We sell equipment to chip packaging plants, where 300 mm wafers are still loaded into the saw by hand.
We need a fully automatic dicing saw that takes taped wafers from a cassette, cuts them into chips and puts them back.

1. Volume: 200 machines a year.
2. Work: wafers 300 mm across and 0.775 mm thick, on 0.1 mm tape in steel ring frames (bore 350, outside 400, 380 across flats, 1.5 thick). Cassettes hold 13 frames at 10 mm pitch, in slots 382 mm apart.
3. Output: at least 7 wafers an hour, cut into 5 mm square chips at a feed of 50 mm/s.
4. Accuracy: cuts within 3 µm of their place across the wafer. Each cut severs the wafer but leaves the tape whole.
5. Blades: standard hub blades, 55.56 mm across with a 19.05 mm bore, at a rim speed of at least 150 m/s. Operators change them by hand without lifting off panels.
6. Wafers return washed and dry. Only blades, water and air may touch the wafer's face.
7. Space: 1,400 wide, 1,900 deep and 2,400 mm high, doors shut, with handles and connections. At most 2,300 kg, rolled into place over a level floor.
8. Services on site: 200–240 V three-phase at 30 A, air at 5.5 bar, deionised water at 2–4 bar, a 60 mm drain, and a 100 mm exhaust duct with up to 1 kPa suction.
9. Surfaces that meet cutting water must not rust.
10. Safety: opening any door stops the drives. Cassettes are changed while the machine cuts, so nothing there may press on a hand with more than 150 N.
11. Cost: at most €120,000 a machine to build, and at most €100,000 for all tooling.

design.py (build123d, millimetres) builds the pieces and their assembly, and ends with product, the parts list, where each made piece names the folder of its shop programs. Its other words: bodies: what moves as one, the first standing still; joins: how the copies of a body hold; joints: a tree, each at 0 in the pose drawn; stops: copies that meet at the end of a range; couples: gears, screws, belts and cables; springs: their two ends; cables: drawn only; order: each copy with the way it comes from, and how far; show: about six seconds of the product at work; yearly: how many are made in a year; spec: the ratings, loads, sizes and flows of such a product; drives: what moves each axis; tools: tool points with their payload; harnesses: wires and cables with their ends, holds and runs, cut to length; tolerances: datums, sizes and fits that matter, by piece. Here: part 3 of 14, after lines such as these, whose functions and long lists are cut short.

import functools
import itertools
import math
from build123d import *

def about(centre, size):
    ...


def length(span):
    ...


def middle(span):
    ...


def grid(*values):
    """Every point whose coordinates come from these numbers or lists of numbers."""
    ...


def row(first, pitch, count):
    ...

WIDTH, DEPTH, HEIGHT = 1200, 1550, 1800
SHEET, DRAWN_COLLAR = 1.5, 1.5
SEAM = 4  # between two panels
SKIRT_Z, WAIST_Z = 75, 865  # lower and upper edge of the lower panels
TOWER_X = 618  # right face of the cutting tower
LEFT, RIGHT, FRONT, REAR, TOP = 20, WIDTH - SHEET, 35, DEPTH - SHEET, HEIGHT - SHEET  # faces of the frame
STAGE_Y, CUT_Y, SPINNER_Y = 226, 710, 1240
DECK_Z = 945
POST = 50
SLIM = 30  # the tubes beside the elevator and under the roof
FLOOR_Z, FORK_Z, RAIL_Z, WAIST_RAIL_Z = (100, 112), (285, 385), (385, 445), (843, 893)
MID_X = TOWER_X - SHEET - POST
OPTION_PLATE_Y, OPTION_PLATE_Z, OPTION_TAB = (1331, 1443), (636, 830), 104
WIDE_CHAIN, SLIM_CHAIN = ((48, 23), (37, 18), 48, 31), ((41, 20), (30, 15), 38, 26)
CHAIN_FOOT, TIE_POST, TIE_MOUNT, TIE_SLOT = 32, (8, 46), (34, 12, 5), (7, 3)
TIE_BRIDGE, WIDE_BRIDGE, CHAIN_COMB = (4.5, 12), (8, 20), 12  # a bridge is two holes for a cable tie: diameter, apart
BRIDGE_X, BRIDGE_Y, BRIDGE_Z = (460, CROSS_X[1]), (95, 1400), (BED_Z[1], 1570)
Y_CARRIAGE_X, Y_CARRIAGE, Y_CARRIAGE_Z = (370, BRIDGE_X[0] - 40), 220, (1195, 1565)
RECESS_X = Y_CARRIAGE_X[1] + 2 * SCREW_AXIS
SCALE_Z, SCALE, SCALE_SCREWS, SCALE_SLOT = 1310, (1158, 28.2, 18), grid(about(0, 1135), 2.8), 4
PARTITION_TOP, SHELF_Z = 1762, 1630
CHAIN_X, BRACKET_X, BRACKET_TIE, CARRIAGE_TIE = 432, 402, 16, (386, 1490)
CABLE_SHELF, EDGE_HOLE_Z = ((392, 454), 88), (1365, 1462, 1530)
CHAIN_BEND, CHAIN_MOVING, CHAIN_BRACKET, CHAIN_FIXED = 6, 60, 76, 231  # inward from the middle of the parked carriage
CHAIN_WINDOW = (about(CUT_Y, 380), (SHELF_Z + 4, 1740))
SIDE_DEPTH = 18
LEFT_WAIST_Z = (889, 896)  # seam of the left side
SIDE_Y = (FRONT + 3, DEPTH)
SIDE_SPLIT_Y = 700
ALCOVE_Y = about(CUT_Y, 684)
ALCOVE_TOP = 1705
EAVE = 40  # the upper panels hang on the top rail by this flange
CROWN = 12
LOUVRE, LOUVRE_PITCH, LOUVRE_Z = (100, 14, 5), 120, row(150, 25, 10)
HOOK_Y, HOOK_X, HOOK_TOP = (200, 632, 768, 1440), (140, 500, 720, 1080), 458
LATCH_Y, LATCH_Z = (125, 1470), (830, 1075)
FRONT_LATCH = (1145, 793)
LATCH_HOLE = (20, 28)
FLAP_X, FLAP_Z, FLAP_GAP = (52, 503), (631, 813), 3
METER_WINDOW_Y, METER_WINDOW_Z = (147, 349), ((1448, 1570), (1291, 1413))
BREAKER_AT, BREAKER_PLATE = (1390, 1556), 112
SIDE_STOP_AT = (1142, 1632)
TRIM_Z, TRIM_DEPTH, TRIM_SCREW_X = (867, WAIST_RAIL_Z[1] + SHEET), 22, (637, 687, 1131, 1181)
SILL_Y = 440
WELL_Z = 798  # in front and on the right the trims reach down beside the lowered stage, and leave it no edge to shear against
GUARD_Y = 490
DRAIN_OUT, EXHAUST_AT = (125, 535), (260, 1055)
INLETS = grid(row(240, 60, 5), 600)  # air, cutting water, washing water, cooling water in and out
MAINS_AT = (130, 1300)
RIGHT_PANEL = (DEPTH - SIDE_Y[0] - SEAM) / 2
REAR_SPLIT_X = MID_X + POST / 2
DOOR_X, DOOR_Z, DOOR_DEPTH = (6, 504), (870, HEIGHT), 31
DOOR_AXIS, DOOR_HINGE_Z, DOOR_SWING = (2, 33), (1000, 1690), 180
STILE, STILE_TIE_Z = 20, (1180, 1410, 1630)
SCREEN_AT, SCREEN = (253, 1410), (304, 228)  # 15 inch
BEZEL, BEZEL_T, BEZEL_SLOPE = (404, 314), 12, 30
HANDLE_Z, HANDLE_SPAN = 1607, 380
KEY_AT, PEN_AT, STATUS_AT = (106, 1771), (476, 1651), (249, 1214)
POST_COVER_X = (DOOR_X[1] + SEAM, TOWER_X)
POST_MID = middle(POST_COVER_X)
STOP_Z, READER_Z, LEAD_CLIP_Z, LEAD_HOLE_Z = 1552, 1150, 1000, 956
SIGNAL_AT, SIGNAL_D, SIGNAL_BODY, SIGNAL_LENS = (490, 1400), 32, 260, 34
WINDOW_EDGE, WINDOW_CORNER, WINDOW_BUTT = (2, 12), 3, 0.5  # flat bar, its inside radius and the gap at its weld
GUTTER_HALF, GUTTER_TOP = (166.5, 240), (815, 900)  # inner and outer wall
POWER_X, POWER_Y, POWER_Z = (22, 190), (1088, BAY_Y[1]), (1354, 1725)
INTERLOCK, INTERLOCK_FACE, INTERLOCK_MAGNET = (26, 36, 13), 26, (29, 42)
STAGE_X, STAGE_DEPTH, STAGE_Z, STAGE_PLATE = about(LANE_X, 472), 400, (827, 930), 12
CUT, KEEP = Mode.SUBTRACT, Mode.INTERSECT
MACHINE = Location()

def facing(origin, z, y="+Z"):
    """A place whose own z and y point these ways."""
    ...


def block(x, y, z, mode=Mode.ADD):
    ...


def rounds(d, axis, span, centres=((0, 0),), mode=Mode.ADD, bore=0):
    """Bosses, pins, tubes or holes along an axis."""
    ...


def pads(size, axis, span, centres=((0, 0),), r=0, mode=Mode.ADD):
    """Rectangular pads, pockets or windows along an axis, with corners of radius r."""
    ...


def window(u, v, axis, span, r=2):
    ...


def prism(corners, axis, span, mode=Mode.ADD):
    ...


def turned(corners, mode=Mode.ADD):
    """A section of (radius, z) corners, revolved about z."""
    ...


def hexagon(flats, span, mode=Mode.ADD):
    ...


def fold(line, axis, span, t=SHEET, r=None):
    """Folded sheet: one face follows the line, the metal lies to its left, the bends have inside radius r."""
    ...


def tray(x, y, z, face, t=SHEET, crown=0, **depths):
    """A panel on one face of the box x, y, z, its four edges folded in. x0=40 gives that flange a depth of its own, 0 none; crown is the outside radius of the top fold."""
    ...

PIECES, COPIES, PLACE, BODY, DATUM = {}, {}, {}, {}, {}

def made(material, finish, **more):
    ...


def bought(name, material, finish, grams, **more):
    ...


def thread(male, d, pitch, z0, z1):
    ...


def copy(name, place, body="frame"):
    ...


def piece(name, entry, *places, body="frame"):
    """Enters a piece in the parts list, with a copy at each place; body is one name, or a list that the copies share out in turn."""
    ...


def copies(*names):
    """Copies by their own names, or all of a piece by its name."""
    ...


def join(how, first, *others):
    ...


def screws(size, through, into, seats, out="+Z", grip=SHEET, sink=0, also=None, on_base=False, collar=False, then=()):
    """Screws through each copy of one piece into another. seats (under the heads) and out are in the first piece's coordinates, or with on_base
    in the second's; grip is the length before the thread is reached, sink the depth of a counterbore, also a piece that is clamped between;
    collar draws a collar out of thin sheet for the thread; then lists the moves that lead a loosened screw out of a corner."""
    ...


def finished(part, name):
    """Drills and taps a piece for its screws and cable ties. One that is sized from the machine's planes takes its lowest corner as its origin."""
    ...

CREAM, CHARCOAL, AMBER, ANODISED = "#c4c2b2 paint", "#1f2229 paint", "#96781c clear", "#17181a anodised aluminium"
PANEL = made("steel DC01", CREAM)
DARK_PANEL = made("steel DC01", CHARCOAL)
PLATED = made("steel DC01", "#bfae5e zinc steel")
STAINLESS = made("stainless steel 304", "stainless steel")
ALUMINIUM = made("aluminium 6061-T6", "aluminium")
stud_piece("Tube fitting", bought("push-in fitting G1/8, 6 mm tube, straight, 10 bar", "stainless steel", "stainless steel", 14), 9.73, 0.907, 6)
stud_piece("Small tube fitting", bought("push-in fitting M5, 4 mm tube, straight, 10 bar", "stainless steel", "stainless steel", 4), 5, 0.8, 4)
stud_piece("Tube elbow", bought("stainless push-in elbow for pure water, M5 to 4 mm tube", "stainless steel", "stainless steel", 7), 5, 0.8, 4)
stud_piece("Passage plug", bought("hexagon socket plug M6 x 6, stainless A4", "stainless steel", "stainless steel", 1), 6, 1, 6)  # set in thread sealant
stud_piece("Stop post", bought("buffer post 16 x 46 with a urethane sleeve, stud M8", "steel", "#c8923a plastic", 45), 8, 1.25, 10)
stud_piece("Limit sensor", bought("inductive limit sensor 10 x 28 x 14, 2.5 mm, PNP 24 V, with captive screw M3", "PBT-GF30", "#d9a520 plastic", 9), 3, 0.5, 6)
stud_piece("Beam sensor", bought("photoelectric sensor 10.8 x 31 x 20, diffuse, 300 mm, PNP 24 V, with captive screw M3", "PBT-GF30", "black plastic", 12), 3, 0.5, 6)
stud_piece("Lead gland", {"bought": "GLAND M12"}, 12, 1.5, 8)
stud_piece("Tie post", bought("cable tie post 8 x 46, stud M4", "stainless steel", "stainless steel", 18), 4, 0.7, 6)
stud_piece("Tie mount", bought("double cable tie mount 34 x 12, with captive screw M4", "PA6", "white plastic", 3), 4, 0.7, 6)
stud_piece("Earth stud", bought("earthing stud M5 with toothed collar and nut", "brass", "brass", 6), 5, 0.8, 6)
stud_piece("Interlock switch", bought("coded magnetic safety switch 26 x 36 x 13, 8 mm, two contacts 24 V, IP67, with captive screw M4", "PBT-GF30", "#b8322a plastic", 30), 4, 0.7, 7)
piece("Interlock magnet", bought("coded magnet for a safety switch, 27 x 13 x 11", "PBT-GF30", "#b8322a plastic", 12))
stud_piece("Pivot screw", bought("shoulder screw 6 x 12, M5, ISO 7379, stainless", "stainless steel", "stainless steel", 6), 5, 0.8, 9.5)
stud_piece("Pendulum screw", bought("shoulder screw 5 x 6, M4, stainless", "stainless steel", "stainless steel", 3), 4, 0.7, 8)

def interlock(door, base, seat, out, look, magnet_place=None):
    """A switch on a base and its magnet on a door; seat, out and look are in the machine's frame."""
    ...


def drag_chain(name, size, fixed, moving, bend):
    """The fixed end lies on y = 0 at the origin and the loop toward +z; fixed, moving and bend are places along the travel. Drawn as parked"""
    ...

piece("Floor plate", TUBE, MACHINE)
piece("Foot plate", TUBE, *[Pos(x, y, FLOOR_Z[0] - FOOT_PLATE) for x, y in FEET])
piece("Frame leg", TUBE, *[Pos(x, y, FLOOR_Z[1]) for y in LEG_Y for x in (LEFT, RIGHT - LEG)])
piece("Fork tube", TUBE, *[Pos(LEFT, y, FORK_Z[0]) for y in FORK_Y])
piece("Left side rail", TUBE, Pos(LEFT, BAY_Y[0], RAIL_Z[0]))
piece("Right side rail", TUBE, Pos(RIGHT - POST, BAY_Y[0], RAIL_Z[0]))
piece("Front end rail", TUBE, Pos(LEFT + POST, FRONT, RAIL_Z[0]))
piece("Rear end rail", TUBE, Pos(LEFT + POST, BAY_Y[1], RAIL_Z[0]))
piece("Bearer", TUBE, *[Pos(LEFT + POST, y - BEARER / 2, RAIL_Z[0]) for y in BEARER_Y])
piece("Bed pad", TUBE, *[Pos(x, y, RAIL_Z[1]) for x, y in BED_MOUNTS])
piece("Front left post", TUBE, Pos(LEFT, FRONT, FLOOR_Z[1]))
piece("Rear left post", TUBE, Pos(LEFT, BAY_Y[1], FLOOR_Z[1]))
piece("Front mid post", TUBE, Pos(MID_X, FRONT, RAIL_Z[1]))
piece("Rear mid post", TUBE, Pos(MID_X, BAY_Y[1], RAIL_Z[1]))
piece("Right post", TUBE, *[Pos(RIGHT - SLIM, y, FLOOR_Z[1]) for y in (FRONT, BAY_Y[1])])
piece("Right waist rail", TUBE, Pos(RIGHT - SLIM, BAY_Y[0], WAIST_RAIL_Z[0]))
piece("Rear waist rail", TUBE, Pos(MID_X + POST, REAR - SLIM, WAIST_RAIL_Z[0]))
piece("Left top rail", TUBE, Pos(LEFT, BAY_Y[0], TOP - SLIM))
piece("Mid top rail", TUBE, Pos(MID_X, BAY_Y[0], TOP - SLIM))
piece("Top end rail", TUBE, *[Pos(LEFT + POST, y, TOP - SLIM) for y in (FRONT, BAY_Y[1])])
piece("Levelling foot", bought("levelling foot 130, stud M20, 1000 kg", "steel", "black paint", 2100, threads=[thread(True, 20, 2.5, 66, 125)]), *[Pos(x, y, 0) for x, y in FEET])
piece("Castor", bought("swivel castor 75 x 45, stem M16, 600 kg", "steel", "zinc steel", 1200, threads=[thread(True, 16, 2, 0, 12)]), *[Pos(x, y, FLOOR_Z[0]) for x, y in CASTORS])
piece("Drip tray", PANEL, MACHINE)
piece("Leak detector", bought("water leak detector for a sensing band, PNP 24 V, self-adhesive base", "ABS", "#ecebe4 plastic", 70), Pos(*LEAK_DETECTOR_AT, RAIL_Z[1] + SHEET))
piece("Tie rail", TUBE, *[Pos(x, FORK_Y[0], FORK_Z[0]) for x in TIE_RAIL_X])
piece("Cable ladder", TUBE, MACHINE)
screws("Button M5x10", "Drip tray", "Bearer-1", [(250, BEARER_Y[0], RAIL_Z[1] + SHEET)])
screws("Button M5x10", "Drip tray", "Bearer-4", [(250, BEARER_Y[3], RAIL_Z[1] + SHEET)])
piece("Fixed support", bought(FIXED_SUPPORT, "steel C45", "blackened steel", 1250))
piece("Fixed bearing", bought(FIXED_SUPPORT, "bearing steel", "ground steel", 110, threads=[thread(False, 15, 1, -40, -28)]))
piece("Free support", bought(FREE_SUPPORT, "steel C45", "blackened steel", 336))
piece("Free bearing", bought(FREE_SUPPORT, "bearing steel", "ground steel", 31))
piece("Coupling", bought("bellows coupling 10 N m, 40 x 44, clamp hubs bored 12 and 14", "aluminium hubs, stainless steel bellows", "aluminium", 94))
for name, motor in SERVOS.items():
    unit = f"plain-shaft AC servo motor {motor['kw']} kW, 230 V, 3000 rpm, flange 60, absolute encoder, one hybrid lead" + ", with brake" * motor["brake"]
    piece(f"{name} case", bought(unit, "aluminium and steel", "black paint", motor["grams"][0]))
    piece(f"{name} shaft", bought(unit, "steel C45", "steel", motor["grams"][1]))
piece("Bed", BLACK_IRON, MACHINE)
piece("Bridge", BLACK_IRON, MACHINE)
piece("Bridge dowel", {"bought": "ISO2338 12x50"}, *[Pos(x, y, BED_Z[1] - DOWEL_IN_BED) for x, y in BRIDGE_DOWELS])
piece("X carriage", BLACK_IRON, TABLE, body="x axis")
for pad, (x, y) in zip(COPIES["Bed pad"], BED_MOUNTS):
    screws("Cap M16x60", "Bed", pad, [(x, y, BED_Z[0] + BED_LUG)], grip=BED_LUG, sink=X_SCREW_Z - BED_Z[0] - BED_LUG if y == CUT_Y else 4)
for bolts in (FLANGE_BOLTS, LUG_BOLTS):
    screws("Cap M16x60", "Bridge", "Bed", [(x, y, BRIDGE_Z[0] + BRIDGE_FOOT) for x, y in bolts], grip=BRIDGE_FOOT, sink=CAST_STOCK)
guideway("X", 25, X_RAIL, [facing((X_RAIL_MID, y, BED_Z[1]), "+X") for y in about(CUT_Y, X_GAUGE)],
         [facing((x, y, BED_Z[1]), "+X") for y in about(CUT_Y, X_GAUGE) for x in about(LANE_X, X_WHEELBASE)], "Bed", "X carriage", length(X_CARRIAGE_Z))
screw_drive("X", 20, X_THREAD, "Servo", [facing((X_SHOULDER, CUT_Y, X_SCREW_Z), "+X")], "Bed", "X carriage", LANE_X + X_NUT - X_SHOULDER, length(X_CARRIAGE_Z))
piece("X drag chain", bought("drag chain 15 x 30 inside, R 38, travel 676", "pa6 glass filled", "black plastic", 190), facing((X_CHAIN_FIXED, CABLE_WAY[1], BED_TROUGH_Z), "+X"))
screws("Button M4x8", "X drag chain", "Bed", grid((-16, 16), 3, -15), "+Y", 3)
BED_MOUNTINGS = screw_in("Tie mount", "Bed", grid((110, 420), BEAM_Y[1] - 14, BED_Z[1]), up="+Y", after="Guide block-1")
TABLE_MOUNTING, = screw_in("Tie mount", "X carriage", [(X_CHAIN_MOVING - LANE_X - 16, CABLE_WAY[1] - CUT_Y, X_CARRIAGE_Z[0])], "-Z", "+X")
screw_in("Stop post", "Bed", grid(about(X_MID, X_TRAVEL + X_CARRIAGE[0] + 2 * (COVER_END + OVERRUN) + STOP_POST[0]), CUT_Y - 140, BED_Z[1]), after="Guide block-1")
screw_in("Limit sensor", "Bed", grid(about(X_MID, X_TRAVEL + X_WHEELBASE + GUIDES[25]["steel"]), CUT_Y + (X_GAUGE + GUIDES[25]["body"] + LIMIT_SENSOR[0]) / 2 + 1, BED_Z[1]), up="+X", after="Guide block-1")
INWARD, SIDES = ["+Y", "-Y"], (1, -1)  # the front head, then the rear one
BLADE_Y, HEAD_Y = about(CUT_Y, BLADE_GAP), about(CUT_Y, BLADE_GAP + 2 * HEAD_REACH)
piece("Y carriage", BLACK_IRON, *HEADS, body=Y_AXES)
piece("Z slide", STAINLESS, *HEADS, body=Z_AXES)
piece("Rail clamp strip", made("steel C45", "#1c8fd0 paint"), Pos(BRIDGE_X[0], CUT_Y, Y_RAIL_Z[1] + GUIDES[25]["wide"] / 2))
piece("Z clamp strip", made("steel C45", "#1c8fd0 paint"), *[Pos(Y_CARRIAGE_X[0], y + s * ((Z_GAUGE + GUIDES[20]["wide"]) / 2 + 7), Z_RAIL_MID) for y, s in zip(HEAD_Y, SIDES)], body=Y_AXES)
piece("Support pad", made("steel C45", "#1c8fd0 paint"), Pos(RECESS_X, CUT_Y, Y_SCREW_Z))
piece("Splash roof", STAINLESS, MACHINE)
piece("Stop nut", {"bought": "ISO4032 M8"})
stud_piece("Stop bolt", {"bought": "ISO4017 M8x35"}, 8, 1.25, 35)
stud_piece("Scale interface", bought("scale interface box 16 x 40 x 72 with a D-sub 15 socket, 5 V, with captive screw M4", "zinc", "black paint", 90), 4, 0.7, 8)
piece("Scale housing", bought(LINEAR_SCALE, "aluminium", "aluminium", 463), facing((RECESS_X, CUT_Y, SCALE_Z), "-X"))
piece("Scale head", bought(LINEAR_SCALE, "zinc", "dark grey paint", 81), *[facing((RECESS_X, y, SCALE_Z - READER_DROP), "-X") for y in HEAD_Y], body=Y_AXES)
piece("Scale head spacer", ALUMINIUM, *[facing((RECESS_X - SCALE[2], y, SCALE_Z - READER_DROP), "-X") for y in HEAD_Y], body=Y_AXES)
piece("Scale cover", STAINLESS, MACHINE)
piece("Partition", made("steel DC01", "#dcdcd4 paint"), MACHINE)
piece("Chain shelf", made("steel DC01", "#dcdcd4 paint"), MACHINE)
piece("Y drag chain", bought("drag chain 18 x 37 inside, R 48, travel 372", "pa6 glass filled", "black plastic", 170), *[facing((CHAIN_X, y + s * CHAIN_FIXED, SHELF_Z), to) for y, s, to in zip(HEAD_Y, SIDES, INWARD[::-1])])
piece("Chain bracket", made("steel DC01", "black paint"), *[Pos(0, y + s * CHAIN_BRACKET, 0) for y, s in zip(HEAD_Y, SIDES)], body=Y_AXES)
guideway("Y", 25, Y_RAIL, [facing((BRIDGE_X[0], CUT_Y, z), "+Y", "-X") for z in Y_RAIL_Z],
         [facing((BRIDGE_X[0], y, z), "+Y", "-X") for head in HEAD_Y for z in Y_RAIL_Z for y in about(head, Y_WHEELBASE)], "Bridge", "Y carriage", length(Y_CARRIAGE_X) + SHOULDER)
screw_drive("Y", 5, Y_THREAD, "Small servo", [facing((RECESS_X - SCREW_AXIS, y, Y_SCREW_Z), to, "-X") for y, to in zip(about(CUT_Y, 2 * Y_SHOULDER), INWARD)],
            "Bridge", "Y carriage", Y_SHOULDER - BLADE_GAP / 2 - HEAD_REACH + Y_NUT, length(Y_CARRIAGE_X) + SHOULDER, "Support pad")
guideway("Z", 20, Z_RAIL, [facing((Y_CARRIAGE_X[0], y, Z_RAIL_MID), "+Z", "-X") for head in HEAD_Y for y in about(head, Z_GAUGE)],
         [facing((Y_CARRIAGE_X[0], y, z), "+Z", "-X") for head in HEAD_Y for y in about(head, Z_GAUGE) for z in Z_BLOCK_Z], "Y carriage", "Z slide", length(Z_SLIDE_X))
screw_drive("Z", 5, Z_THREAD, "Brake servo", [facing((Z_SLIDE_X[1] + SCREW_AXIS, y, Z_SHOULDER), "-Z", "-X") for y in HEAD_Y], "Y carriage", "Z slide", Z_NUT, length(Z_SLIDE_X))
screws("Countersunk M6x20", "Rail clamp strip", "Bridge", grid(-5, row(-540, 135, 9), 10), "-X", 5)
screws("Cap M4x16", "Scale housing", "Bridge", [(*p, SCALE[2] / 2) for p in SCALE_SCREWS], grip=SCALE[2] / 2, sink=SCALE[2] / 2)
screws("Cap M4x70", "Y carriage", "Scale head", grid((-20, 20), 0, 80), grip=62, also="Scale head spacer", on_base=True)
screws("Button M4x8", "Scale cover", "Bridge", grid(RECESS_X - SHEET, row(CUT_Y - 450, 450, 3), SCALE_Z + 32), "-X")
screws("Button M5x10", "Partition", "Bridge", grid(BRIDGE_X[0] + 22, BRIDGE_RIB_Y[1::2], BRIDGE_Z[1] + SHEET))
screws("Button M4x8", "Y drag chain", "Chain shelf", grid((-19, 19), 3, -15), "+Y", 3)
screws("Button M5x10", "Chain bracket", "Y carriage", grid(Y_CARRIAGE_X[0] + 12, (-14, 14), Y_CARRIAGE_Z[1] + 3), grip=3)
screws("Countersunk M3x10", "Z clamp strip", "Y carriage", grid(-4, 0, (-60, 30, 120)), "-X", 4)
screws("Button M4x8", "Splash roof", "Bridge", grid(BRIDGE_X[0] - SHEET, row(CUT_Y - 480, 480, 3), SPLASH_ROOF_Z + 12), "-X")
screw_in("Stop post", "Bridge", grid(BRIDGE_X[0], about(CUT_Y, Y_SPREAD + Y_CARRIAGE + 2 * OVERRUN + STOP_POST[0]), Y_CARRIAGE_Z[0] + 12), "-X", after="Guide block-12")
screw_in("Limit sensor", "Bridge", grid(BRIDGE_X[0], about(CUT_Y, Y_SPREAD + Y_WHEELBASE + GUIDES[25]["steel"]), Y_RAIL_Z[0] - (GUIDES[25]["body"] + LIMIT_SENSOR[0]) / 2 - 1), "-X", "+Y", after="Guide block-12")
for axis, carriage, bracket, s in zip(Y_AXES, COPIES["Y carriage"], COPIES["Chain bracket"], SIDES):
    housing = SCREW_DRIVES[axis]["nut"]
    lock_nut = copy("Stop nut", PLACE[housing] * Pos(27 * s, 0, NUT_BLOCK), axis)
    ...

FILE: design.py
def make_scale_housing():
    long, high, deep = SCALE
    with BuildPart() as housing:
        block(about(0, long), about(0, high), (0, deep))
        chamfer(housing.edges().filter_by(Axis.X).group_by(Axis.Z)[-1], 2)
        block(about(0, 1048), about(-high / 2, 14), about(deep / 2, 3), CUT)
        for wide, floor in ((5, 0), (9, deep / 2)):  # slots let the aluminium grow on the iron
            with BuildSketch(Plane.XY.offset(floor)):
                with Locations(*SCALE_SCREWS):
                    SlotCenterToCenter(SCALE_SLOT, wide)
            extrude(amount=deep, mode=CUT)
    return finished(housing, "Scale housing")


def make_scale_head():
    with BuildPart() as head:
        block((-28, 28), (-8, 8), (1, SCALE[2]))
        block((-11, 11), (8, 15), about(SCALE[2] / 2, 2.4))
    return finished(head, "Scale head")


def make_scale_head_spacer():
    with BuildPart() as spacer:
        block((-28, 28), (-7.5, 7.5), (0, RECESS_X - SCALE[2] - Y_CARRIAGE_X[1]))
    return finished(spacer, "Scale head spacer")


def make_scale_cover():
    with BuildPart() as cover:
        fold([(432, SCALE_Z - 12), (432, SCALE_Z + 20), (RECESS_X, SCALE_Z + 20), (RECESS_X, SCALE_Z + 42)], "Y", about(CUT_Y, SCALE[0]))
    return finished(cover, "Scale cover")


def make_partition():
    with BuildPart() as wall:
        fold([(BRIDGE_X[0] + 2, PARTITION_TOP), (BRIDGE_X[0] + 2, BRIDGE_Z[1]), (BRIDGE_X[0] + 36, BRIDGE_Z[1])], "Y", (BRIDGE_Y[0] + 10, BRIDGE_Y[1] - 10))
        window(*CHAIN_WINDOW, "X", about(BRIDGE_X[0], 10), 20)
    return finished(wall, "Partition")


def make_chain_shelf():
    with BuildPart() as shelf:
        fold([(BRIDGE_X[0] + 2, SHELF_Z - 26), (BRIDGE_X[0] + 2, SHELF_Z), (CHAIN_X - WIDE_CHAIN[0][0] / 2, SHELF_Z)], "Y", HEAD_Y, 3)
    return finished(shelf, "Chain shelf")


def make_y_drag_chain():
    return drag_chain("Y drag chain", WIDE_CHAIN, CHAIN_FIXED, CHAIN_MOVING, CHAIN_BEND)


def make_chain_bracket():
    over = SHELF_Z + 2 * WIDE_CHAIN[2] + WIDE_CHAIN[0][1] + 1
    ((near, far), wide), foot = CABLE_SHELF, (Y_CARRIAGE_Z[1], Y_CARRIAGE_Z[1] + 3)
    with BuildPart() as bracket:
        fold([(Y_CARRIAGE_X[0] + 2, Y_CARRIAGE_Z[1]), (BRACKET_X, Y_CARRIAGE_Z[1]), (BRACKET_X, over), (CHAIN_X + WIDE_CHAIN[0][0] / 2, over)], "Y", (-25, 25), 3)
        for side in SIDES:  # the foot goes on as a cable shelf over the upper rail
            wing = [(near - 12, 24), (near + 2, 24), (near + 2, 28), (far, 28, 2), (far, wide / 2, 4), (near + 4, wide / 2, 4), (near - 12, 25)]
            prism([(x, side * y, *r) for x, y, *r in wing][::side], "Z", foot)
            pads(TIE_SLOT, "Z", foot, grid((far - 34, far - 12), side * (wide / 2 - 8)), 1, CUT)
    return finished(bracket, "Chain bracket")


# ---------------------------------------------------------------- outer panels

piece("Front left panel", PANEL, MACHINE)
piece("Front right panel", PANEL, MACHINE)
piece("Lower front side panel", PANEL, MACHINE)
piece("Lower rear side panel", PANEL, MACHINE)
piece("Meter side panel", PANEL, MACHINE)
piece("Window edge", made("mild steel S235", CREAM), *[facing((SHEET, middle(METER_WINDOW_Y), middle(z)), "+X") for z in METER_WINDOW_Z])
piece("Breaker side panel", PANEL, MACHINE)
piece("Alcove header", made("steel DC01", "#77767a paint"), MACHINE)
piece("Right panel", PANEL, *[Pos(RIGHT, y, SKIRT_Z) for y in row(SIDE_Y[0], RIGHT_PANEL + SEAM, 2)])
piece("Utility panel", PANEL, MACHINE)
piece("Rear right panel", PANEL, MACHINE)
piece("Rear upper panel", PANEL, MACHINE)
piece("Roof", PANEL, MACHINE)
piece("Post cover", STAINLESS, MACHINE)
piece("Front trim", STAINLESS, MACHINE)
piece("Trim bar", ALUMINIUM, MACHINE)
piece("Right trim", STAINLESS, MACHINE)
piece("Bay deck", STAINLESS, MACHINE)
piece("Anchor strip", STAINLESS, Pos(LEFT, REAR - POST / 2, FLOOR_Z[1]))
piece("Panel hook", PLATED, *[facing((LEFT, y, HOOK_TOP), "-X") for y in HOOK_Y])
piece("Front hook", PANEL, *[facing((x, FRONT, HOOK_TOP), "-Y") for x in HOOK_X])
piece("Side hanger", PANEL, *[Pos(SHEET, y, HOOK_TOP) for y in HOOK_Y])
piece("Front hanger", PANEL, *[Pos(x, SHEET, HOOK_TOP) * Rot(0, 0, 90) for x in HOOK_X])
piece("Panel latch", bought("flush snap-in latch 24 x 32, opened with a 5 mm hexagon key", "PA6", "#8c8c88 plastic", 14), *[facing((0, y, z), "-X") for z in LATCH_Z for y in LATCH_Y], facing((FRONT_LATCH[0], 0, FRONT_LATCH[1]), "-Y"))
piece("Option plate", PANEL, MACHINE)
piece("Front side keeper", PLATED, *[Pos(LEFT, LATCH_Y[0], z) for z in LATCH_Z])
piece("Rear side keeper", PLATED, *[Pos(LEFT, LATCH_Y[1], z) for z in LATCH_Z])
piece("Front keeper", PLATED, MACHINE)
piece("Magnetic catch", bought("magnetic catch 46 x 12, steel case, 4 kg", "steel", "brass", 30))

LOWER_SIDE_PANELS, UPPER_SIDE_PANELS = ["Lower front side panel", "Lower rear side panel"], ["Meter side panel", "Breaker side panel"]
FRONT_PANELS, BELOW_CATCH = ["Front left panel", "Front right panel"], (("-Z", 20), ("-Y", 90))
join("weld", "Side hanger", LOWER_SIDE_PANELS)  # spot welds
join("weld", "Window edge", "Meter side panel")  # TIG stitches from behind
join("weld", "Front hanger", FRONT_PANELS)
join("snap", "Panel latch", LOWER_SIDE_PANELS + UPPER_SIDE_PANELS + ["Front right panel"], [*zip(COPIES["Front side keeper"], COPIES["Rear side keeper"]), "Front keeper"])
screws("Button M4x8", "Front left panel", "Front mid post", grid(TOWER_X, FRONT + 15, (520, 800)), "+X")  # behind the latched panel
join("weld", "Front hook", "Front end rail")
screws("Button M4x8", "Panel hook", "Left side rail", grid((-26, 26), -28, 2), grip=2)
screws("Button M4x8", "Front side keeper", "Front left post", grid(-2, -62, (-8, -26)), "-X", 2)
screws("Button M4x8", "Rear side keeper", "Rear left post", grid(-2, 48, (-8, -26)), "-X", 2)
screws("Button M4x8", "Front keeper", "Right post-1", grid(RIGHT - 14, FRONT - 2, (FRONT_LATCH[1] - 8, FRONT_LATCH[1] - 24)), "-Y", 2)
screws("Button M4x8", "Option plate", "Rear left post", grid(LEFT - 2, REAR - 32, about(OPTION_PLATE_Z[0] + OPTION_TAB / 2, 76)), "-X", 2)
screws("Button M4x8", "Anchor strip", "Rear left post", grid(-2, 0, (45, 245)), "-X", 2)
screws("Button M4x8", "Meter side panel", "Left top rail", grid(EAVE - 9, (120, 320), HEIGHT))
screws("Button M4x8", "Breaker side panel", "Left top rail", grid(EAVE - 9, (1110, 1460), HEIGHT))
screws("Button M4x8", "Alcove header", "Left top rail", grid(EAVE - 9, about(CUT_Y, 500), HEIGHT))
screws("Button M4x8", "Roof", "Left top rail", grid(56, (120, 1460), HEIGHT))
screws("Button M4x8", "Roof", "Mid top rail", grid(REAR_SPLIT_X, (120, 1460), HEIGHT))
screws("Button M4x8", "Right panel", "Right side rail", grid(SHEET, (80, RIGHT_PANEL - 80), 415 - SKIRT_Z), "+X")
screws("Button M4x8", "Right panel", "Right waist rail", grid(SHEET, (80, RIGHT_PANEL - 80), 855 - SKIRT_Z), "+X")
screws("Button M4x8", "Utility panel", "Rear left post", grid(LEFT + 25, DEPTH, (200, 820)), "+Y")
screws("Button M4x8", "Utility panel", "Rear mid post", grid(MID_X + 12, DEPTH, (480, 820)), "+Y")
screws("Button M4x8", "Rear right panel", "Rear mid post", grid(MID_X + 38, DEPTH, (480, 820)), "+Y")
screws("Button M4x8", "Rear right panel", "Right post-2", grid(RIGHT - 15, DEPTH, (200, 820)), "+Y")
screws("Button M4x8", "Rear upper panel", "Rear left post", grid(LEFT + 25, DEPTH, (920, 1740)), "+Y")
screws("Button M4x8", "Rear upper panel", "Rear mid post", grid(REAR_SPLIT_X, DEPTH, (920, 1740)), "+Y")
screws("Button M4x8", "Post cover", "Front mid post", grid(TOWER_X, FRONT + 25, (960, 1400)), "+X")
screws("Button M4x8", "Post cover", "Mid top rail", grid(TOWER_X, (120, 450), TOP - 15), "+X")
screws("Button M4x8", "Front trim", "Trim bar", grid(TRIM_SCREW_X, 0, 880), "-Y")
screws("Cap M5x20", "Trim bar", "Right post-1", [(RIGHT - 8, FRONT - 12, 880)], "-Y", 12, 22)
screws("Button M4x8", "Right trim", "Right waist rail", grid(WIDTH, (120, 400), 879), "+X")
screws("Button M4x8", "Bay deck", "Post cover", grid(TOWER_X + SHEET, (120, 400), 909), "+X", collar=True)
screws("Button M4x8", "Bay deck", "Trim bar", [(655, 29, TRIM_Z[1])])


def louvres(face_x, out, centres):
    """Louvres pressed outward from a side panel, open below."""
    long, wide, high = LOUVRE
    for sunk, mode in ((0, Mode.ADD), (SHEET, CUT)):
        with Locations(*[Pos(face_x - out * sunk, y, z) * Rot(0, 0, -90 * out) for y, z in centres]):
            Wedge(long, high, wide, high, 0, long - high, 0, align=(Align.CENTER, Align.MIN, Align.MIN), mode=mode)

def make_front_left_panel():
    with BuildPart() as panel:
        tray((0, TOWER_X), (0, FRONT - 1), (SKIRT_Z, WAIST_Z), "-Y", x1=FRONT + 25)
        window((FRONT - 1, DEPTH), (0, 490), "X", about(TOWER_X, 10))
        window((FLAP_X[0] - FLAP_GAP, FLAP_X[1] + FLAP_GAP), (FLAP_Z[0] - FLAP_GAP, FLAP_Z[1] + FLAP_GAP), "Y", (0, SHEET))
    return finished(panel, "Front left panel")


def make_front_right_panel():
    with BuildPart() as panel:
        tray((TOWER_X + SEAM, WIDTH), (0, FRONT - 1), (SKIRT_Z, WAIST_Z), "-Y", z1=SIDE_DEPTH)
        pads(LATCH_HOLE, "Y", (0, SHEET), [FRONT_LATCH], mode=CUT)
    return finished(panel, "Front right panel")


def make_lower_front_side_panel():
    with BuildPart() as panel:
        tray((0, SIDE_DEPTH), (SIDE_Y[0], SIDE_SPLIT_Y - SEAM / 2), (SKIRT_Z, LEFT_WAIST_Z[0]), "-X")
        louvres(0, -1, grid(row(240, LOUVRE_PITCH, 4), LOUVRE_Z))
        pads(LATCH_HOLE, "X", (0, SHEET), [(LATCH_Y[0], LATCH_Z[0])], mode=CUT)
    return finished(panel, "Lower front side panel")


def make_lower_rear_side_panel():
    with BuildPart() as panel:
        tray((0, SIDE_DEPTH), (SIDE_SPLIT_Y + SEAM / 2, SIDE_Y[1]), (SKIRT_Z, LEFT_WAIST_Z[0]), "-X")
        louvres(0, -1, grid(row(790, LOUVRE_PITCH, 6), LOUVRE_Z))
        pads(LATCH_HOLE, "X", (0, SHEET), [(LATCH_Y[1], LATCH_Z[0])], mode=CUT)
    return finished(panel, "Lower rear side panel")


def make_meter_side_panel():
    with BuildPart() as panel:
        tray((0, SIDE_DEPTH), (SIDE_Y[0], ALCOVE_Y[0] - 1), (LEFT_WAIST_Z[1], HEIGHT), "-X", z1=EAVE)
        for z in METER_WINDOW_Z:
            window(METER_WINDOW_Y, z, "X", (0, SHEET), WINDOW_CORNER)
        pads(LATCH_HOLE, "X", (0, SHEET), [(LATCH_Y[0], LATCH_Z[1])], mode=CUT)
    return finished(panel, "Meter side panel")


def make_window_edge():
    """The turned-in edge of a meter window."""
    (thick, deep), wide, high = WINDOW_EDGE, length(METER_WINDOW_Y), length(METER_WINDOW_Z[0])
    with BuildPart() as edge:
        pads((wide + 2 * thick, high + 2 * thick), "Z", (0, deep), r=WINDOW_CORNER + thick)
        pads((wide, high), "Z", (0, deep), r=WINDOW_CORNER, mode=CUT)
        block(about(0, WINDOW_BUTT), (0, high), (0, deep), CUT)
    return edge.part


def make_breaker_side_panel():
    with BuildPart() as panel:
        tray((0, SIDE_DEPTH), (ALCOVE_Y[1] + 1, SIDE_Y[1]), (LEFT_WAIST_Z[1], HEIGHT), "-X", z1=EAVE)
        window(about(BREAKER_AT[0], BREAKER_PLATE + 6), about(BREAKER_AT[1] - 3, BREAKER_PLATE + 10), "X", (0, SHEET), 4)
        window((1092, 1232), (1480, 1716), "X", (0, SHEET), 4)
        pads(LATCH_HOLE, "X", (0, SHEET), [(LATCH_Y[1], LATCH_Z[1])], mode=CUT)
    return finished(panel, "Breaker side panel")


def make_alcove_header():
    with BuildPart() as header:
        fold([(EAVE, HEIGHT), (0, HEIGHT), (0, ALCOVE_TOP + 0.5), (SIDE_DEPTH, ALCOVE_TOP + 0.5)], "Y", (ALCOVE_Y[0] + 2, ALCOVE_Y[1] - 2))
    return finished(header, "Alcove header")


def make_right_panel():
    with BuildPart() as panel:
        fold([(-20, 0), (SHEET, 0), (SHEET, WAIST_Z - SKIRT_Z)], "Y", (0, RIGHT_PANEL))
        louvres(SHEET, 1, grid(row(RIGHT_PANEL / 2 - LOUVRE_PITCH, LOUVRE_PITCH, 3), [z - SKIRT_Z for z in LOUVRE_Z[:5]]))
    return finished(panel, "Right panel")


def make_utility_panel():
    with BuildPart() as panel:
        fold([(DEPTH - 20, SKIRT_Z), (DEPTH, SKIRT_Z), (DEPTH, WAIST_Z)], "X", (LEFT, REAR_SPLIT_X - SEAM / 2))
        rounds(76, "Y", (REAR, DEPTH), [DRAIN_OUT], CUT)
        rounds(22.3, "Y", (REAR, DEPTH), INLETS, CUT)
    return finished(panel, "Utility panel")


def make_rear_right_panel():
    with BuildPart() as panel:
        fold([(DEPTH - 20, SKIRT_Z), (DEPTH, SKIRT_Z), (DEPTH, WAIST_Z)], "X", (REAR_SPLIT_X + SEAM / 2, RIGHT - 0.5))
        block((RIGHT - 22, WIDTH), (DEPTH - 20, DEPTH), (SKIRT_Z, SKIRT_Z + 5), CUT)
    return finished(panel, "Rear right panel")


def make_rear_upper_panel():
    with BuildPart() as panel:
        block((LEFT, TOWER_X - SHEET), (REAR, DEPTH), (WAIST_Z + SEAM, TOP - 0.5))
        rounds(104, "Y", (REAR, DEPTH), [EXHAUST_AT], CUT)
        rounds(22.3, "Y", (REAR, DEPTH), [MAINS_AT], CUT)
    return finished(panel, "Rear upper panel")


def make_roof():
    with BuildPart() as roof:
        block((EAVE + 2, TOWER_X), (FRONT + 1, DEPTH), (TOP, HEIGHT))
        rounds(22.3, "Z", (TOP, HEIGHT), [SIGNAL_AT], CUT)
    return finished(roof, "Roof")


def make_post_cover():
    with BuildPart() as cover:
        tray(POST_COVER_X, (0, FRONT - 1), DOOR_Z, "-Y", crown=CROWN, x1=GUARD_Y)
        prism([(FRONT + POST, WAIST_Z), (DEPTH, WAIST_Z), (DEPTH, DECK_Z), (SILL_Y, DECK_Z, 2), (SILL_Y, GUTTER_TOP[1] + 1), (FRONT + POST, GUTTER_TOP[1] + 1, 2)], "X", POST_COVER_X, CUT)
        rounds(22.3, "Y", (0, SHEET), [(POST_MID, STOP_Z)], CUT)
        rounds(16.2, "Y", (0, SHEET), [(POST_MID, LEAD_HOLE_Z)], CUT)
    return finished(cover, "Post cover")


def make_front_trim():
    well = TRIM_DEPTH + 2
    with BuildPart() as trim:
        fold([(well, WELL_Z), (well, TRIM_Z[1]), (0, TRIM_Z[1]), (0, TRIM_Z[0])], "X", (TOWER_X + SEAM, WIDTH))
        for x in ((TOWER_X, STAGE_X[0]), (FRONT_LATCH[0] - 16, WIDTH)):
            block(x, (well - 4, well), (WELL_Z, TRIM_Z[1]), CUT)
    return finished(trim, "Front trim")


def make_trim_bar():
    x0, x1 = TOWER_X + SEAM, RIGHT - 0.5
    with BuildPart() as bar:
        prism([(x0, SHEET), (x1, SHEET), (x1, FRONT), (x1 - 32, FRONT), (x1 - 32, 16, 5), (680, 16, 5), (680, FRONT), (x0, FRONT)], "Z", (WAIST_RAIL_Z[1] - 25, WAIST_RAIL_Z[1]))
        rim = bar.edges().group_by(Axis.Z)[-1]
        chamfer([rim.sort_by(Axis.Y)[0], rim.sort_by(Axis.X)[-1]], 2)
    return finished(bar, "Trim bar")


def make_right_trim():
    with BuildPart() as trim:
        fold([(WIDTH, TRIM_Z[0]), (WIDTH, TRIM_Z[1]), (WIDTH - 38, TRIM_Z[1]), (WIDTH - 38, WELL_Z)], "Y", (TRIM_DEPTH + 0.5, SILL_Y - 1))
        block((0, WIDTH - 34), (0, FRONT + 2), (WELL_Z, TRIM_Z[1]), CUT)
    return finished(trim, "Right trim")


def make_bay_deck():
    with BuildPart() as deck:
        fold([(TOWER_X, 916), (TOWER_X, WAIST_RAIL_Z[1]), (683, WAIST_RAIL_Z[1])], "Y", (TRIM_DEPTH + 0.5, SILL_Y - 1))
    return finished(deck, "Bay deck")


def make_anchor_strip():
    with BuildPart() as strip:
        pads((36, 290), "X", (-2, 0), [(0, 145)], 3)
        rounds(14, "X", (-2, 0), grid(0, row(20, 50, 6)), CUT)
    return finished(strip, "Anchor strip")


def hook_plate(name):
    with BuildPart() as hook:
        prism([(-36, -36, 2), (36, -36, 2), (36, 4, 2), (22, 4), (18, 0), (-18, 0), (-22, 4), (-36, 4, 2)], "Z", (0, 2))
    return finished(hook, name)


def make_panel_hook():
    return hook_plate("Panel hook")


def make_front_hook():
    return hook_plate("Front hook")


def hanger(reach):
    with BuildPart() as tab:
        fold([(0, 26), (0, 0), (reach - 1, 0), (reach + 3, -4)], "Y", (-16, 16))
    return tab.part


def make_side_hanger():
    return hanger(LEFT)


def make_front_hanger():
    return hanger(FRONT)


def barbs(half, axis, span, panel=SHEET):
    """Two sprung fingers with barbs that catch behind a panel's cut-out."""
    for s in (-1, 1):
        prism([(s * (half - 1), -panel), (s * (half + 0.5), -panel), (s * (half - 0.1), -7), (s * (half - 1), -7)], axis, span)
        prism([(s * (half - 1.1), -0.5), (s * (half - 2.2), -0.5), (s * (half - 2.2), -11), (s * (half - 1.1), -11)], axis, (-half - 10, half + 10), CUT)


def make_panel_latch():
    with BuildPart() as latch:
        pads((24, 32), "Z", (0, 2), r=2)
        pads((LATCH_HOLE[0] - 0.2, LATCH_HOLE[1] - 0.2), "Z", (-10, 0))
        barbs(LATCH_HOLE[0] / 2, "Y", (-5, 5))
        for x in ((-5, -3.8), (3.8, 5)):  # two claws, which spring under the noses of the keeper
            prism([(8, -10), (8, -23), (-3, -23), (-3, -20.1), (2, -20.1), (2, -10)], "X", x)
        hexagon(5, (-6, 2), CUT)  # for the key
    return latch.part


def keeper(name, reach):
    s = math.copysign(1, reach)
    with BuildPart() as plate:
        prism([(-s * 14, 1, 2), (reach, 1, 2), (reach, -34, 2), (s * 16, -34, 2), (s * 16, -14, 2), (-s * 14, -14, 2)], "X", (-2, 0))
        keeper_noses(0, 0, "X", (-2, 0))
    return finished(plate, name)


def keeper_noses(at, z, axis, span):
    for s in (-1, 1):
        prism([(at + s * u, z + v) for u, v in ((5.2, 1), (12, 1), (12, 12), (6.5, 12), (4.5, 8.8), (4.5, 8.1), (5.2, 8.1))], axis, span)


def make_front_side_keeper():
    return keeper("Front side keeper", -70)


def make_rear_side_keeper():
    return keeper("Rear side keeper", 56)


def make_front_keeper():
    with BuildPart() as plate:
        fold([(RIGHT - 4, FRONT), (1164, FRONT), (1164, LEFT), (FRONT_LATCH[0] - 12, LEFT)], "Z", (FRONT_LATCH[1] - 32, FRONT_LATCH[1] + 1), 2)
        keeper_noses(*FRONT_LATCH, "Y", (LEFT - 2, LEFT))
    return finished(plate, "Front keeper")


def make_magnetic_catch():
    """It stands on z = 0, with its poles at y = 0."""
    with BuildPart() as catch:
        pads((46, 14), "Z", (0, 12), [(0, 8)], 1.5)
        pads((46, 20), "Z", (0, SHEET), [(0, 24)], 2)
        for z in (2, 8.5):
            block((-18, 18), (0, 1), (z, z + 1.5))
    return finished(catch, "Magnetic catch")


def magnetic_catch(place, base, collar=True, **more):
    catch = copy("Magnetic catch", place)
    screws("Button M4x8", catch, base, grid((-15, 15), 28, SHEET), collar=collar, **more)
    return catch


# ---------------------------------------------------------------- monitor door

def on_front(x, z, y=0):
    """A place on the front face: x to the right, y up, z toward the operator."""
    return facing((x, y, z), "-Y")


MONITOR, DOOR_HINGE, DOOR_LOCK = "open-frame touch monitor 15 inch, USB-C, 20 V 25 W", "lift-off hinge 80 long, pin 4, 30 kg a pair", "key switch 16 mm with key and tag, 24 V"
STYLUS, STATUS_SIGN = "touch pen with pot magnet holder", "self-adhesive sliding status sign 260 x 48"
piece("Monitor door", DARK_PANEL, MACHINE, body="monitor door")
piece("Hinge stile", DARK_PANEL, Pos(DOOR_X[0] + SHEET, DOOR_DEPTH, DOOR_Z[0] + 5), body="monitor door")
piece("Catch stile", DARK_PANEL, Pos(DOOR_X[1] - SHEET - STILE, DOOR_DEPTH, DOOR_Z[0] + 5), body="monitor door")
piece("Screen bezel", made("ABS", "#2b2c31 plastic"), on_front(*SCREEN_AT), body="monitor door")
piece("Monitor", bought(MONITOR, "steel", "zinc steel", 2600), on_front(*SCREEN_AT, SHEET), body="monitor door")
piece("Monitor screen", bought(MONITOR, "glass", "#e4ecf4 plastic", 500), on_front(*SCREEN_AT, SHEET), body="monitor door")
piece("Door bar handle", bought("tubular handle 28 x 380, tapped M6", "aluminium", "black paint", 330), on_front(SCREEN_AT[0], HANDLE_Z), body="monitor door")
piece("Door hinge pin leaf", bought(DOOR_HINGE, "stainless steel", "stainless steel", 45), *[Pos(*DOOR_AXIS, z) for z in DOOR_HINGE_Z])
piece("Door hinge eye leaf", bought(DOOR_HINGE, "stainless steel", "stainless steel", 25), *[Pos(*DOOR_AXIS, z) for z in DOOR_HINGE_Z], body="monitor door")
piece("Door key switch", bought(DOOR_LOCK, "zinc", "chrome", 35, threads=[thread(True, 16, 1, -12, 0)]), on_front(*KEY_AT), body="monitor door")
piece("Door key", bought(DOOR_LOCK, "brass", "nickel", 14), on_front(*KEY_AT), body="monitor door")
piece("Touch pen", bought(STYLUS, "ABS and magnet NdFeB", "#3a3c40 plastic", 34), on_front(*PEN_AT), body="monitor door")
piece("Status plate", bought(STATUS_SIGN, "ABS", "#15744a plastic", 45), on_front(*STATUS_AT), body="monitor door")
piece("Status shutter", bought(STATUS_SIGN, "ABS", "black plastic", 15), on_front(*STATUS_AT), body="status shutter")
piece("Small panel nut", bought("panel nut M16 x 1, 19 across flats", "brass", "nickel", 4, threads=[thread(False, 16, 1, -4, 0)]))
piece("Large panel nut", bought("panel nut M22 x 1.5, 27 across flats", "PA6", "grey plastic", 4, threads=[thread(False, 22, 1.5, -6, 0)]))
NUT_OF = {}


def panel_nuts(nut, *names, panel=SHEET):
    for c in copies(*names):
        NUT_OF[c] = copy(nut, PLACE[c] * Pos(0, 0, -panel), BODY[c])


panel_nuts("Small panel nut", "Door key switch")
join("weld", "Monitor door", "Hinge stile", "Catch stile")
join("magnet", "Touch pen", "Monitor door")
join("glue", "Status plate", "Monitor door")
screws("Cap M3x10", "Monitor", "Screen bezel", grid((-186, 186), (-110, 110), -SHEET), "-Z", 3, also="Monitor door")
screws("Cap M6x16", "Monitor door", "Door bar handle", grid(about(SCREEN_AT[0], HANDLE_SPAN), SHEET, HANDLE_Z), "+Y")
screws("Button M4x8", "Door hinge pin leaf", "Front left post", grid(35, 0, (-30, -10)), "-Y", 2)
screws("Button M4x8", "Door hinge eye leaf", "Hinge stile", grid(13, 0, (10, 30)), "+Y", 2)
DOOR_CATCH = magnetic_catch(facing((DOOR_X[1] - 26, DOOR_DEPTH, TOP - SLIM), "-Z", "+Y"), "Top end rail-1", False, then=BELOW_CATCH)
INTERLOCKS = {"monitor door": interlock("Monitor door-1", "Top end rail-1", (420, SHEET + INTERLOCK_MAGNET[1], TOP - SLIM), "-Z", "-Y")}


def make_monitor_door():
    with BuildPart() as door:
        tray(DOOR_X, (0, DOOR_DEPTH), DOOR_Z, "-Y", crown=CROWN)
        pads((SCREEN[0] + 14, SCREEN[1] + 14), "Y", (0, SHEET), [SCREEN_AT], 2, CUT)
        rounds(16.2, "Y", (0, SHEET), [KEY_AT], CUT)
    return finished(door, "Monitor door")


def stile(name, ties=()):
    with BuildPart() as bar:
        block((0, STILE), (-3, 0), (0, length(DOOR_Z) - 10))
        for z in ties:
            rounds(TIE_BRIDGE[0], "Y", (-3, 0), [(STILE - 7, z - DOOR_Z[0] - 5)], CUT)
    return finished(bar, name)


def make_hinge_stile():
    return stile("Hinge stile", STILE_TIE_Z)


def make_catch_stile():
    return stile("Catch stile")


def make_screen_bezel():
    flare = (BEZEL_T - 1) / math.tan(math.radians(BEZEL_SLOPE))
    with BuildPart() as bezel:
        pads(BEZEL, "Z", (0, BEZEL_T), r=5)
        fillet(bezel.edges().group_by(Axis.Z)[-1], 3)
        for z, out in ((1, 0), (BEZEL_T, flare)):
            with BuildSketch(Plane.XY.offset(z)):
                RectangleRounded(SCREEN[0] + 2 * out, SCREEN[1] + 2 * out, 3 + out)
        loft(mode=CUT)
        pads(SCREEN, "Z", (0, 1), r=3, mode=CUT)
    return finished(bezel, "Screen bezel")


def make_monitor():
    with BuildPart() as case:
        pads((388, 280), "Z", (-SHEET, 0), r=4)
        pads((346, 270), "Z", (-28, 0), r=4)
        pads((9, 3.4), "Y", (-135, -128), [(-120, -14)], 1.2, CUT)  # socket
    return finished(case, "Monitor")


def make_monitor_screen():
    with BuildPart() as glass:
        pads((SCREEN[0] + 10, SCREEN[1] + 10), "Z", (0, 1.2))
    return glass.part


def bow_handle(span, rise, d, bend):
    """A round bow with its feet on z = 0."""
    with BuildLine() as path:
        FilletPolyline((-span / 2, 0, 0), (-span / 2, 0, rise), (span / 2, 0, rise), (span / 2, 0, 0), radius=bend)
    with BuildSketch(Plane((-span / 2, 0, 0))) as section:
        Circle(d / 2)
    sweep(section.sketch, path.wire())


def make_door_bar_handle():
    with BuildPart() as handle:
        bow_handle(HANDLE_SPAN, 42, 28, 22)
    return finished(handle, "Door bar handle")


def make_door_hinge_pin_leaf():
    with BuildPart() as leaf:
        turned([(0, -40), (3.5, -40), (3.5, 0), (2, 0), (2, 22), (1, 24), (0, 24)])
        block((0, 43), (0, 2), (-40, -1))
    return finished(leaf, "Door hinge pin leaf")


def make_door_hinge_eye_leaf():
    with BuildPart() as leaf:
        rounds(7, "Z", (0, 40))
        block((0, 19), (-2, 0), (1, 40))
        rounds(4.1, "Z", (0, 26), mode=CUT)
    return finished(leaf, "Door hinge eye leaf")


def make_door_key_switch():
    with BuildPart() as barrel:
        turned([(0, -22), (7, -22), (7, -12), (8, -12), (8, 0), (12, 0), (12, 2), (9, 5), (0, 5)])
        block((-1, 1), (-4, 4), (-10, 5), CUT)
    return barrel.part


def make_door_key():
    with BuildPart() as key:
        block((-1, 1), (-4, 4), (-10, 9))
        rounds(20, "X", (-1, 1), [(0, 17)])
        with Locations((0, -15, 19)):
            Torus(9, 0.8)
        with BuildSketch(Plane.XY.offset(18)):
            with Locations((-2, -37)):
                RectangleRounded(17, 32, 4, rotation=20)
        extrude(amount=2)
    return key.part


def make_touch_pen():
    with BuildPart() as pen:
        turned([(0, 0), (18, 0), (18, 5, 2), (10, 8), (10, 24, 2), (0, 24)])
        with BuildSketch(Plane.XY.offset(16)):
            Polygon((0, -76), (1, -76), (5.5, -62), (5.5, 20), (0, 20), align=None)
        revolve(axis=Axis((0, 0, 16), (0, 1, 0)))
    return pen.part


def make_status_plate():
    with BuildPart() as plate:
        pads((260, 44), "Z", (0, 4), r=2)
        for y in ((-22, -19), (19, 22)):
            block((-126, 126), y, (0, 2), CUT)  # ways for the shutter, closed at both ends
    return plate.part


def make_status_shutter():
    with BuildPart() as shutter:
        block((-126, 0), (-24, 24), (0.4, 6))
        block((-126, 0), (-22.1, 22.1), (1.9, 4.1), CUT)
        block((-126, 0), (-19.2, 19.2), (0, 2), CUT)
    return shutter.part


def panel_nut(d, flats, height):
    with BuildPart() as nut:
        with BuildSketch():
            RegularPolygon(flats / 2, 6, major_radius=False)
            Circle(d / 2, mode=CUT)
        extrude(amount=-height)
    return nut.part


def make_small_panel_nut():
    return panel_nut(16, 19, 4)


def make_large_panel_nut():
    return panel_nut(22, 27, 6)


# ---------------------------------------------------------------- centre post: stop button and bar code reader

STOP_BUTTON, READER = "short-body emergency off switch, mushroom 40, for a 22 hole, latching, 2 NC", "hand-held bar code reader 5 V 1.5 W, with coiled lead"
GUARD_FLOOR = 2
STOP_PLACES = [on_front(POST_MID, STOP_Z, -GUARD_FLOOR), facing((POWER_X[0] - GUARD_FLOOR, *SIDE_STOP_AT), "-X")]

piece("Stop button body", bought(STOP_BUTTON, "PA6", "black plastic", 42, threads=[thread(True, 22, 1.5, -13, -0.5)]), *STOP_PLACES)
piece("Stop button head", bought(STOP_BUTTON, "PA6", "red plastic", 14), *STOP_PLACES, body=["front stop", "side stop"])
piece("Front stop guard", made("acetal (POM)", "#d9ae2c plastic"), on_front(POST_MID, STOP_Z))
piece("Reader holder", made("stainless steel 304", "#4a4b4e paint"), Pos(POST_MID, 0, READER_Z))
piece("Bar code reader", bought(READER, "ABS", "#26272a plastic", 150), Pos(POST_MID, 0, READER_Z))
piece("Reader lead", bought(READER, "PVC", "#55565a plastic", 70), Pos(POST_MID, 0, READER_Z))
piece("Lead clip", STAINLESS, Pos(POST_MID, 0, LEAD_CLIP_Z))
piece("Lead bush", bought("strain relief bush M16 for a 4 mm lead", "PA6", "black plastic", 6, threads=[thread(True, 16, 1, -10, 0)]), on_front(POST_MID, LEAD_HOLE_Z))
panel_nuts("Large panel nut", "Stop button body", panel=SHEET + GUARD_FLOOR)
panel_nuts("Small panel nut", "Lead bush")
join("rests", "Bar code reader", "Reader holder")
join("press", "Reader lead", "Bar code reader")  # a latching plug of the bought reader
screws("Button M4x8", "Reader holder", "Post cover", grid(0, -SHEET, (-15, -60)), "-Y", collar=True)
screws("Button M4x8", "Lead clip", "Post cover", grid((-9, 9), -SHEET, -14), "-Y", collar=True)


def make_stop_button_body():
    with BuildPart() as body:
        turned([(0, -13), (11, -13), (11, 0), (14.75, 0), (14.75, 11, 1.2), (9.1, 11), (9.1, 5), (0, 5)])
        pads((15, 15), "Z", (-33, -13), r=1)
    return body.part


def make_stop_button_head():
    with BuildPart() as head:
        turned([(0, 10), (9, 10), (9, 20), (20, 20, 1.5), (20, 39, 9), (0, 39)])
    return head.part


def make_front_stop_guard():
    with BuildPart() as guard:
        turned([(11.2, 0), (37, 0), (40, 40, 1), (36, 40, 1), (33, GUARD_FLOOR, 3), (11.2, GUARD_FLOOR)])
    return guard.part


def make_reader_holder():
    with BuildPart() as holder:
        fold([(25, -76), (25, 0), (-25, 0), (-25, -76)], "Z", (-75, 0))
        prism([(-22, -75), (-76, -25), (-76, -75)], "X", (-25, 25), CUT)
    return finished(holder, "Reader holder")


def make_bar_code_reader():
    head = [(-6, 44, 62, 50), (-22, 41, 72, 62), (-50, 30, 74, 72), (-80, 18, 66, 62), (-100, 11, 48, 42), (-108, 9, 22, 20)]  # y, z, width, height
    grip = [(8, -74, 36, 46), (-30, -72, 32, 40), (-70, -63, 31, 36), (-92, -56, 33, 42), (-108, -48, 36, 56)]  # z, y, width, depth
    with BuildPart() as reader:
        for y, z, wide, high in head:
            with BuildSketch(Plane.XZ.offset(-y)):
                with Locations((0, z)):
                    RectangleRounded(wide, high, 0.42 * min(wide, high))
        loft()
        block((-27, 27), (-82, -30), (0, 14))  # the ledges by which it hangs in its holder
        for x in ((-40, -22), (22, 40)):
            block(x, (-110, 0), (-30, 0), CUT)
        for z, y, wide, deep in grip:
            with BuildSketch(Plane.XY.offset(z)):
                with Locations((0, y)):
                    RectangleRounded(wide, deep, 0.42 * wide)
        loft()
        rounds(4, "Z", (-110, -96), [(0, -55)], CUT)
    return reader.part


def make_reader_lead():
    down = [(0, -55, -108), (0, -55, -125), (7, -50, -190), (17, -42, -260), (22, -38, -305)]
    coil = [(22, -37, -320), (28, -34, -400), (30, -32, -465), (12, -30, -497), (-8, -28, -460), (-2, -22, -405), (10, -17, -360)]
    back = [(22, -15, -340), (30, -14, -305), (18, -14, -230), (10, -16, -185), (2, -18, -166), (-6, -22, -185), (4, -24, -225), (-2, -24, -240), (-6, -24, -220), (0, -20, LEAD_HOLE_Z - READER_Z - 3), (0, -8.5, LEAD_HOLE_Z - READER_Z)]
    plug, turns, steps, radius = (0, -55, -96), 44, 5, 6
    spine, spots = Edge.make_spline([Vector(p) for p in coil]), []
    for k in range(turns * steps + 1):
        t, a = k / (turns * steps), 2 * math.pi * k / steps
        side = (spine % t).cross(Vector(0, 1, 0)).normalized()
        spots.append(spine @ t + (side * math.cos(a) + side.cross(spine % t) * math.sin(a)) * radius * min(1, k / steps, turns - k / steps))
    path = Edge.make_spline([*map(Vector, down), *spots, *map(Vector, back)], [Vector(0, 0, -1), Vector(0, 1, 0)])
    with BuildPart() as lead:
        with BuildSketch(Plane(plug)):
            Circle(2)
        sweep(path=Wire([Edge.make_line(plug, down[0]), *[path.trim(k / 30, (k + 1) / 30) for k in range(30)]]), clean=False)
    return lead.part


def make_lead_clip():
    with BuildPart() as clip:
        fold([(0, -22), (0, 0), (-28, 0), (-28, -12)], "X", (-16, 16))
    return finished(clip, "Lead clip")


def make_lead_bush():
    with BuildPart() as bush:
        turned([(2.2, -10), (8, -10), (8, 0), (12, 0), (12, 4, 1), (6, 8), (2.2, 8)])
    return bush.part


# ---------------------------------------------------------------- signal tower

SIGNAL_TOWER, SIGNAL = "LED signal tower 32 x 368, red, amber and green, 24 V 2 W, stud M22, M8 plug", Pos(*SIGNAL_AT, HEIGHT)
LENSES = {"Green lens": "#1d8a5a plastic", "Amber lens": "#e07a1c plastic", "Red lens": "#b01e24 plastic"}
piece("Signal tower", bought(SIGNAL_TOWER, "aluminium", "aluminium", 190, threads=[thread(True, 22, 1.5, -14, 0)]), SIGNAL)
for k, (name, colour) in enumerate(LENSES.items()):
    piece(name, bought(SIGNAL_TOWER, "PC", colour, 20), SIGNAL * Pos(0, 0, SIGNAL_BODY + k * SIGNAL_LENS))
panel_nuts("Large panel nut", "Signal tower")
SIGNAL_HIGH = SIGNAL_BODY + len(LENSES) * SIGNAL_LENS + 6


def make_signal_tower():
    """Stud, hexagon foot and pole; a stem carries the lenses and the cap."""
    r, cap = SIGNAL_D / 2, SIGNAL_HIGH - 6
    with BuildPart() as tower:
        turned([(0, -14), (11, -14), (11, 0), (13, 0), (13, 12), (r, 12, 2), (r, SIGNAL_BODY), (6, SIGNAL_BODY), (6, cap), (r, cap), (r, SIGNAL_HIGH, 3), (0, SIGNAL_HIGH)])
        hexagon(30, (0, 8))
        for z in (30, SIGNAL_BODY - 18):  # seams
            rounds(SIGNAL_D + 1, "Z", about(z, 0.8), mode=CUT, bore=SIGNAL_D - 1)
    return tower.part


def signal_lens():
    with BuildPart() as lens:
        rounds(SIGNAL_D, "Z", (0, SIGNAL_LENS))
        chamfer(lens.edges().filter_by(GeomType.CIRCLE), 0.8)
        rounds(12, "Z", (0, SIGNAL_LENS), mode=CUT)
    return lens.part
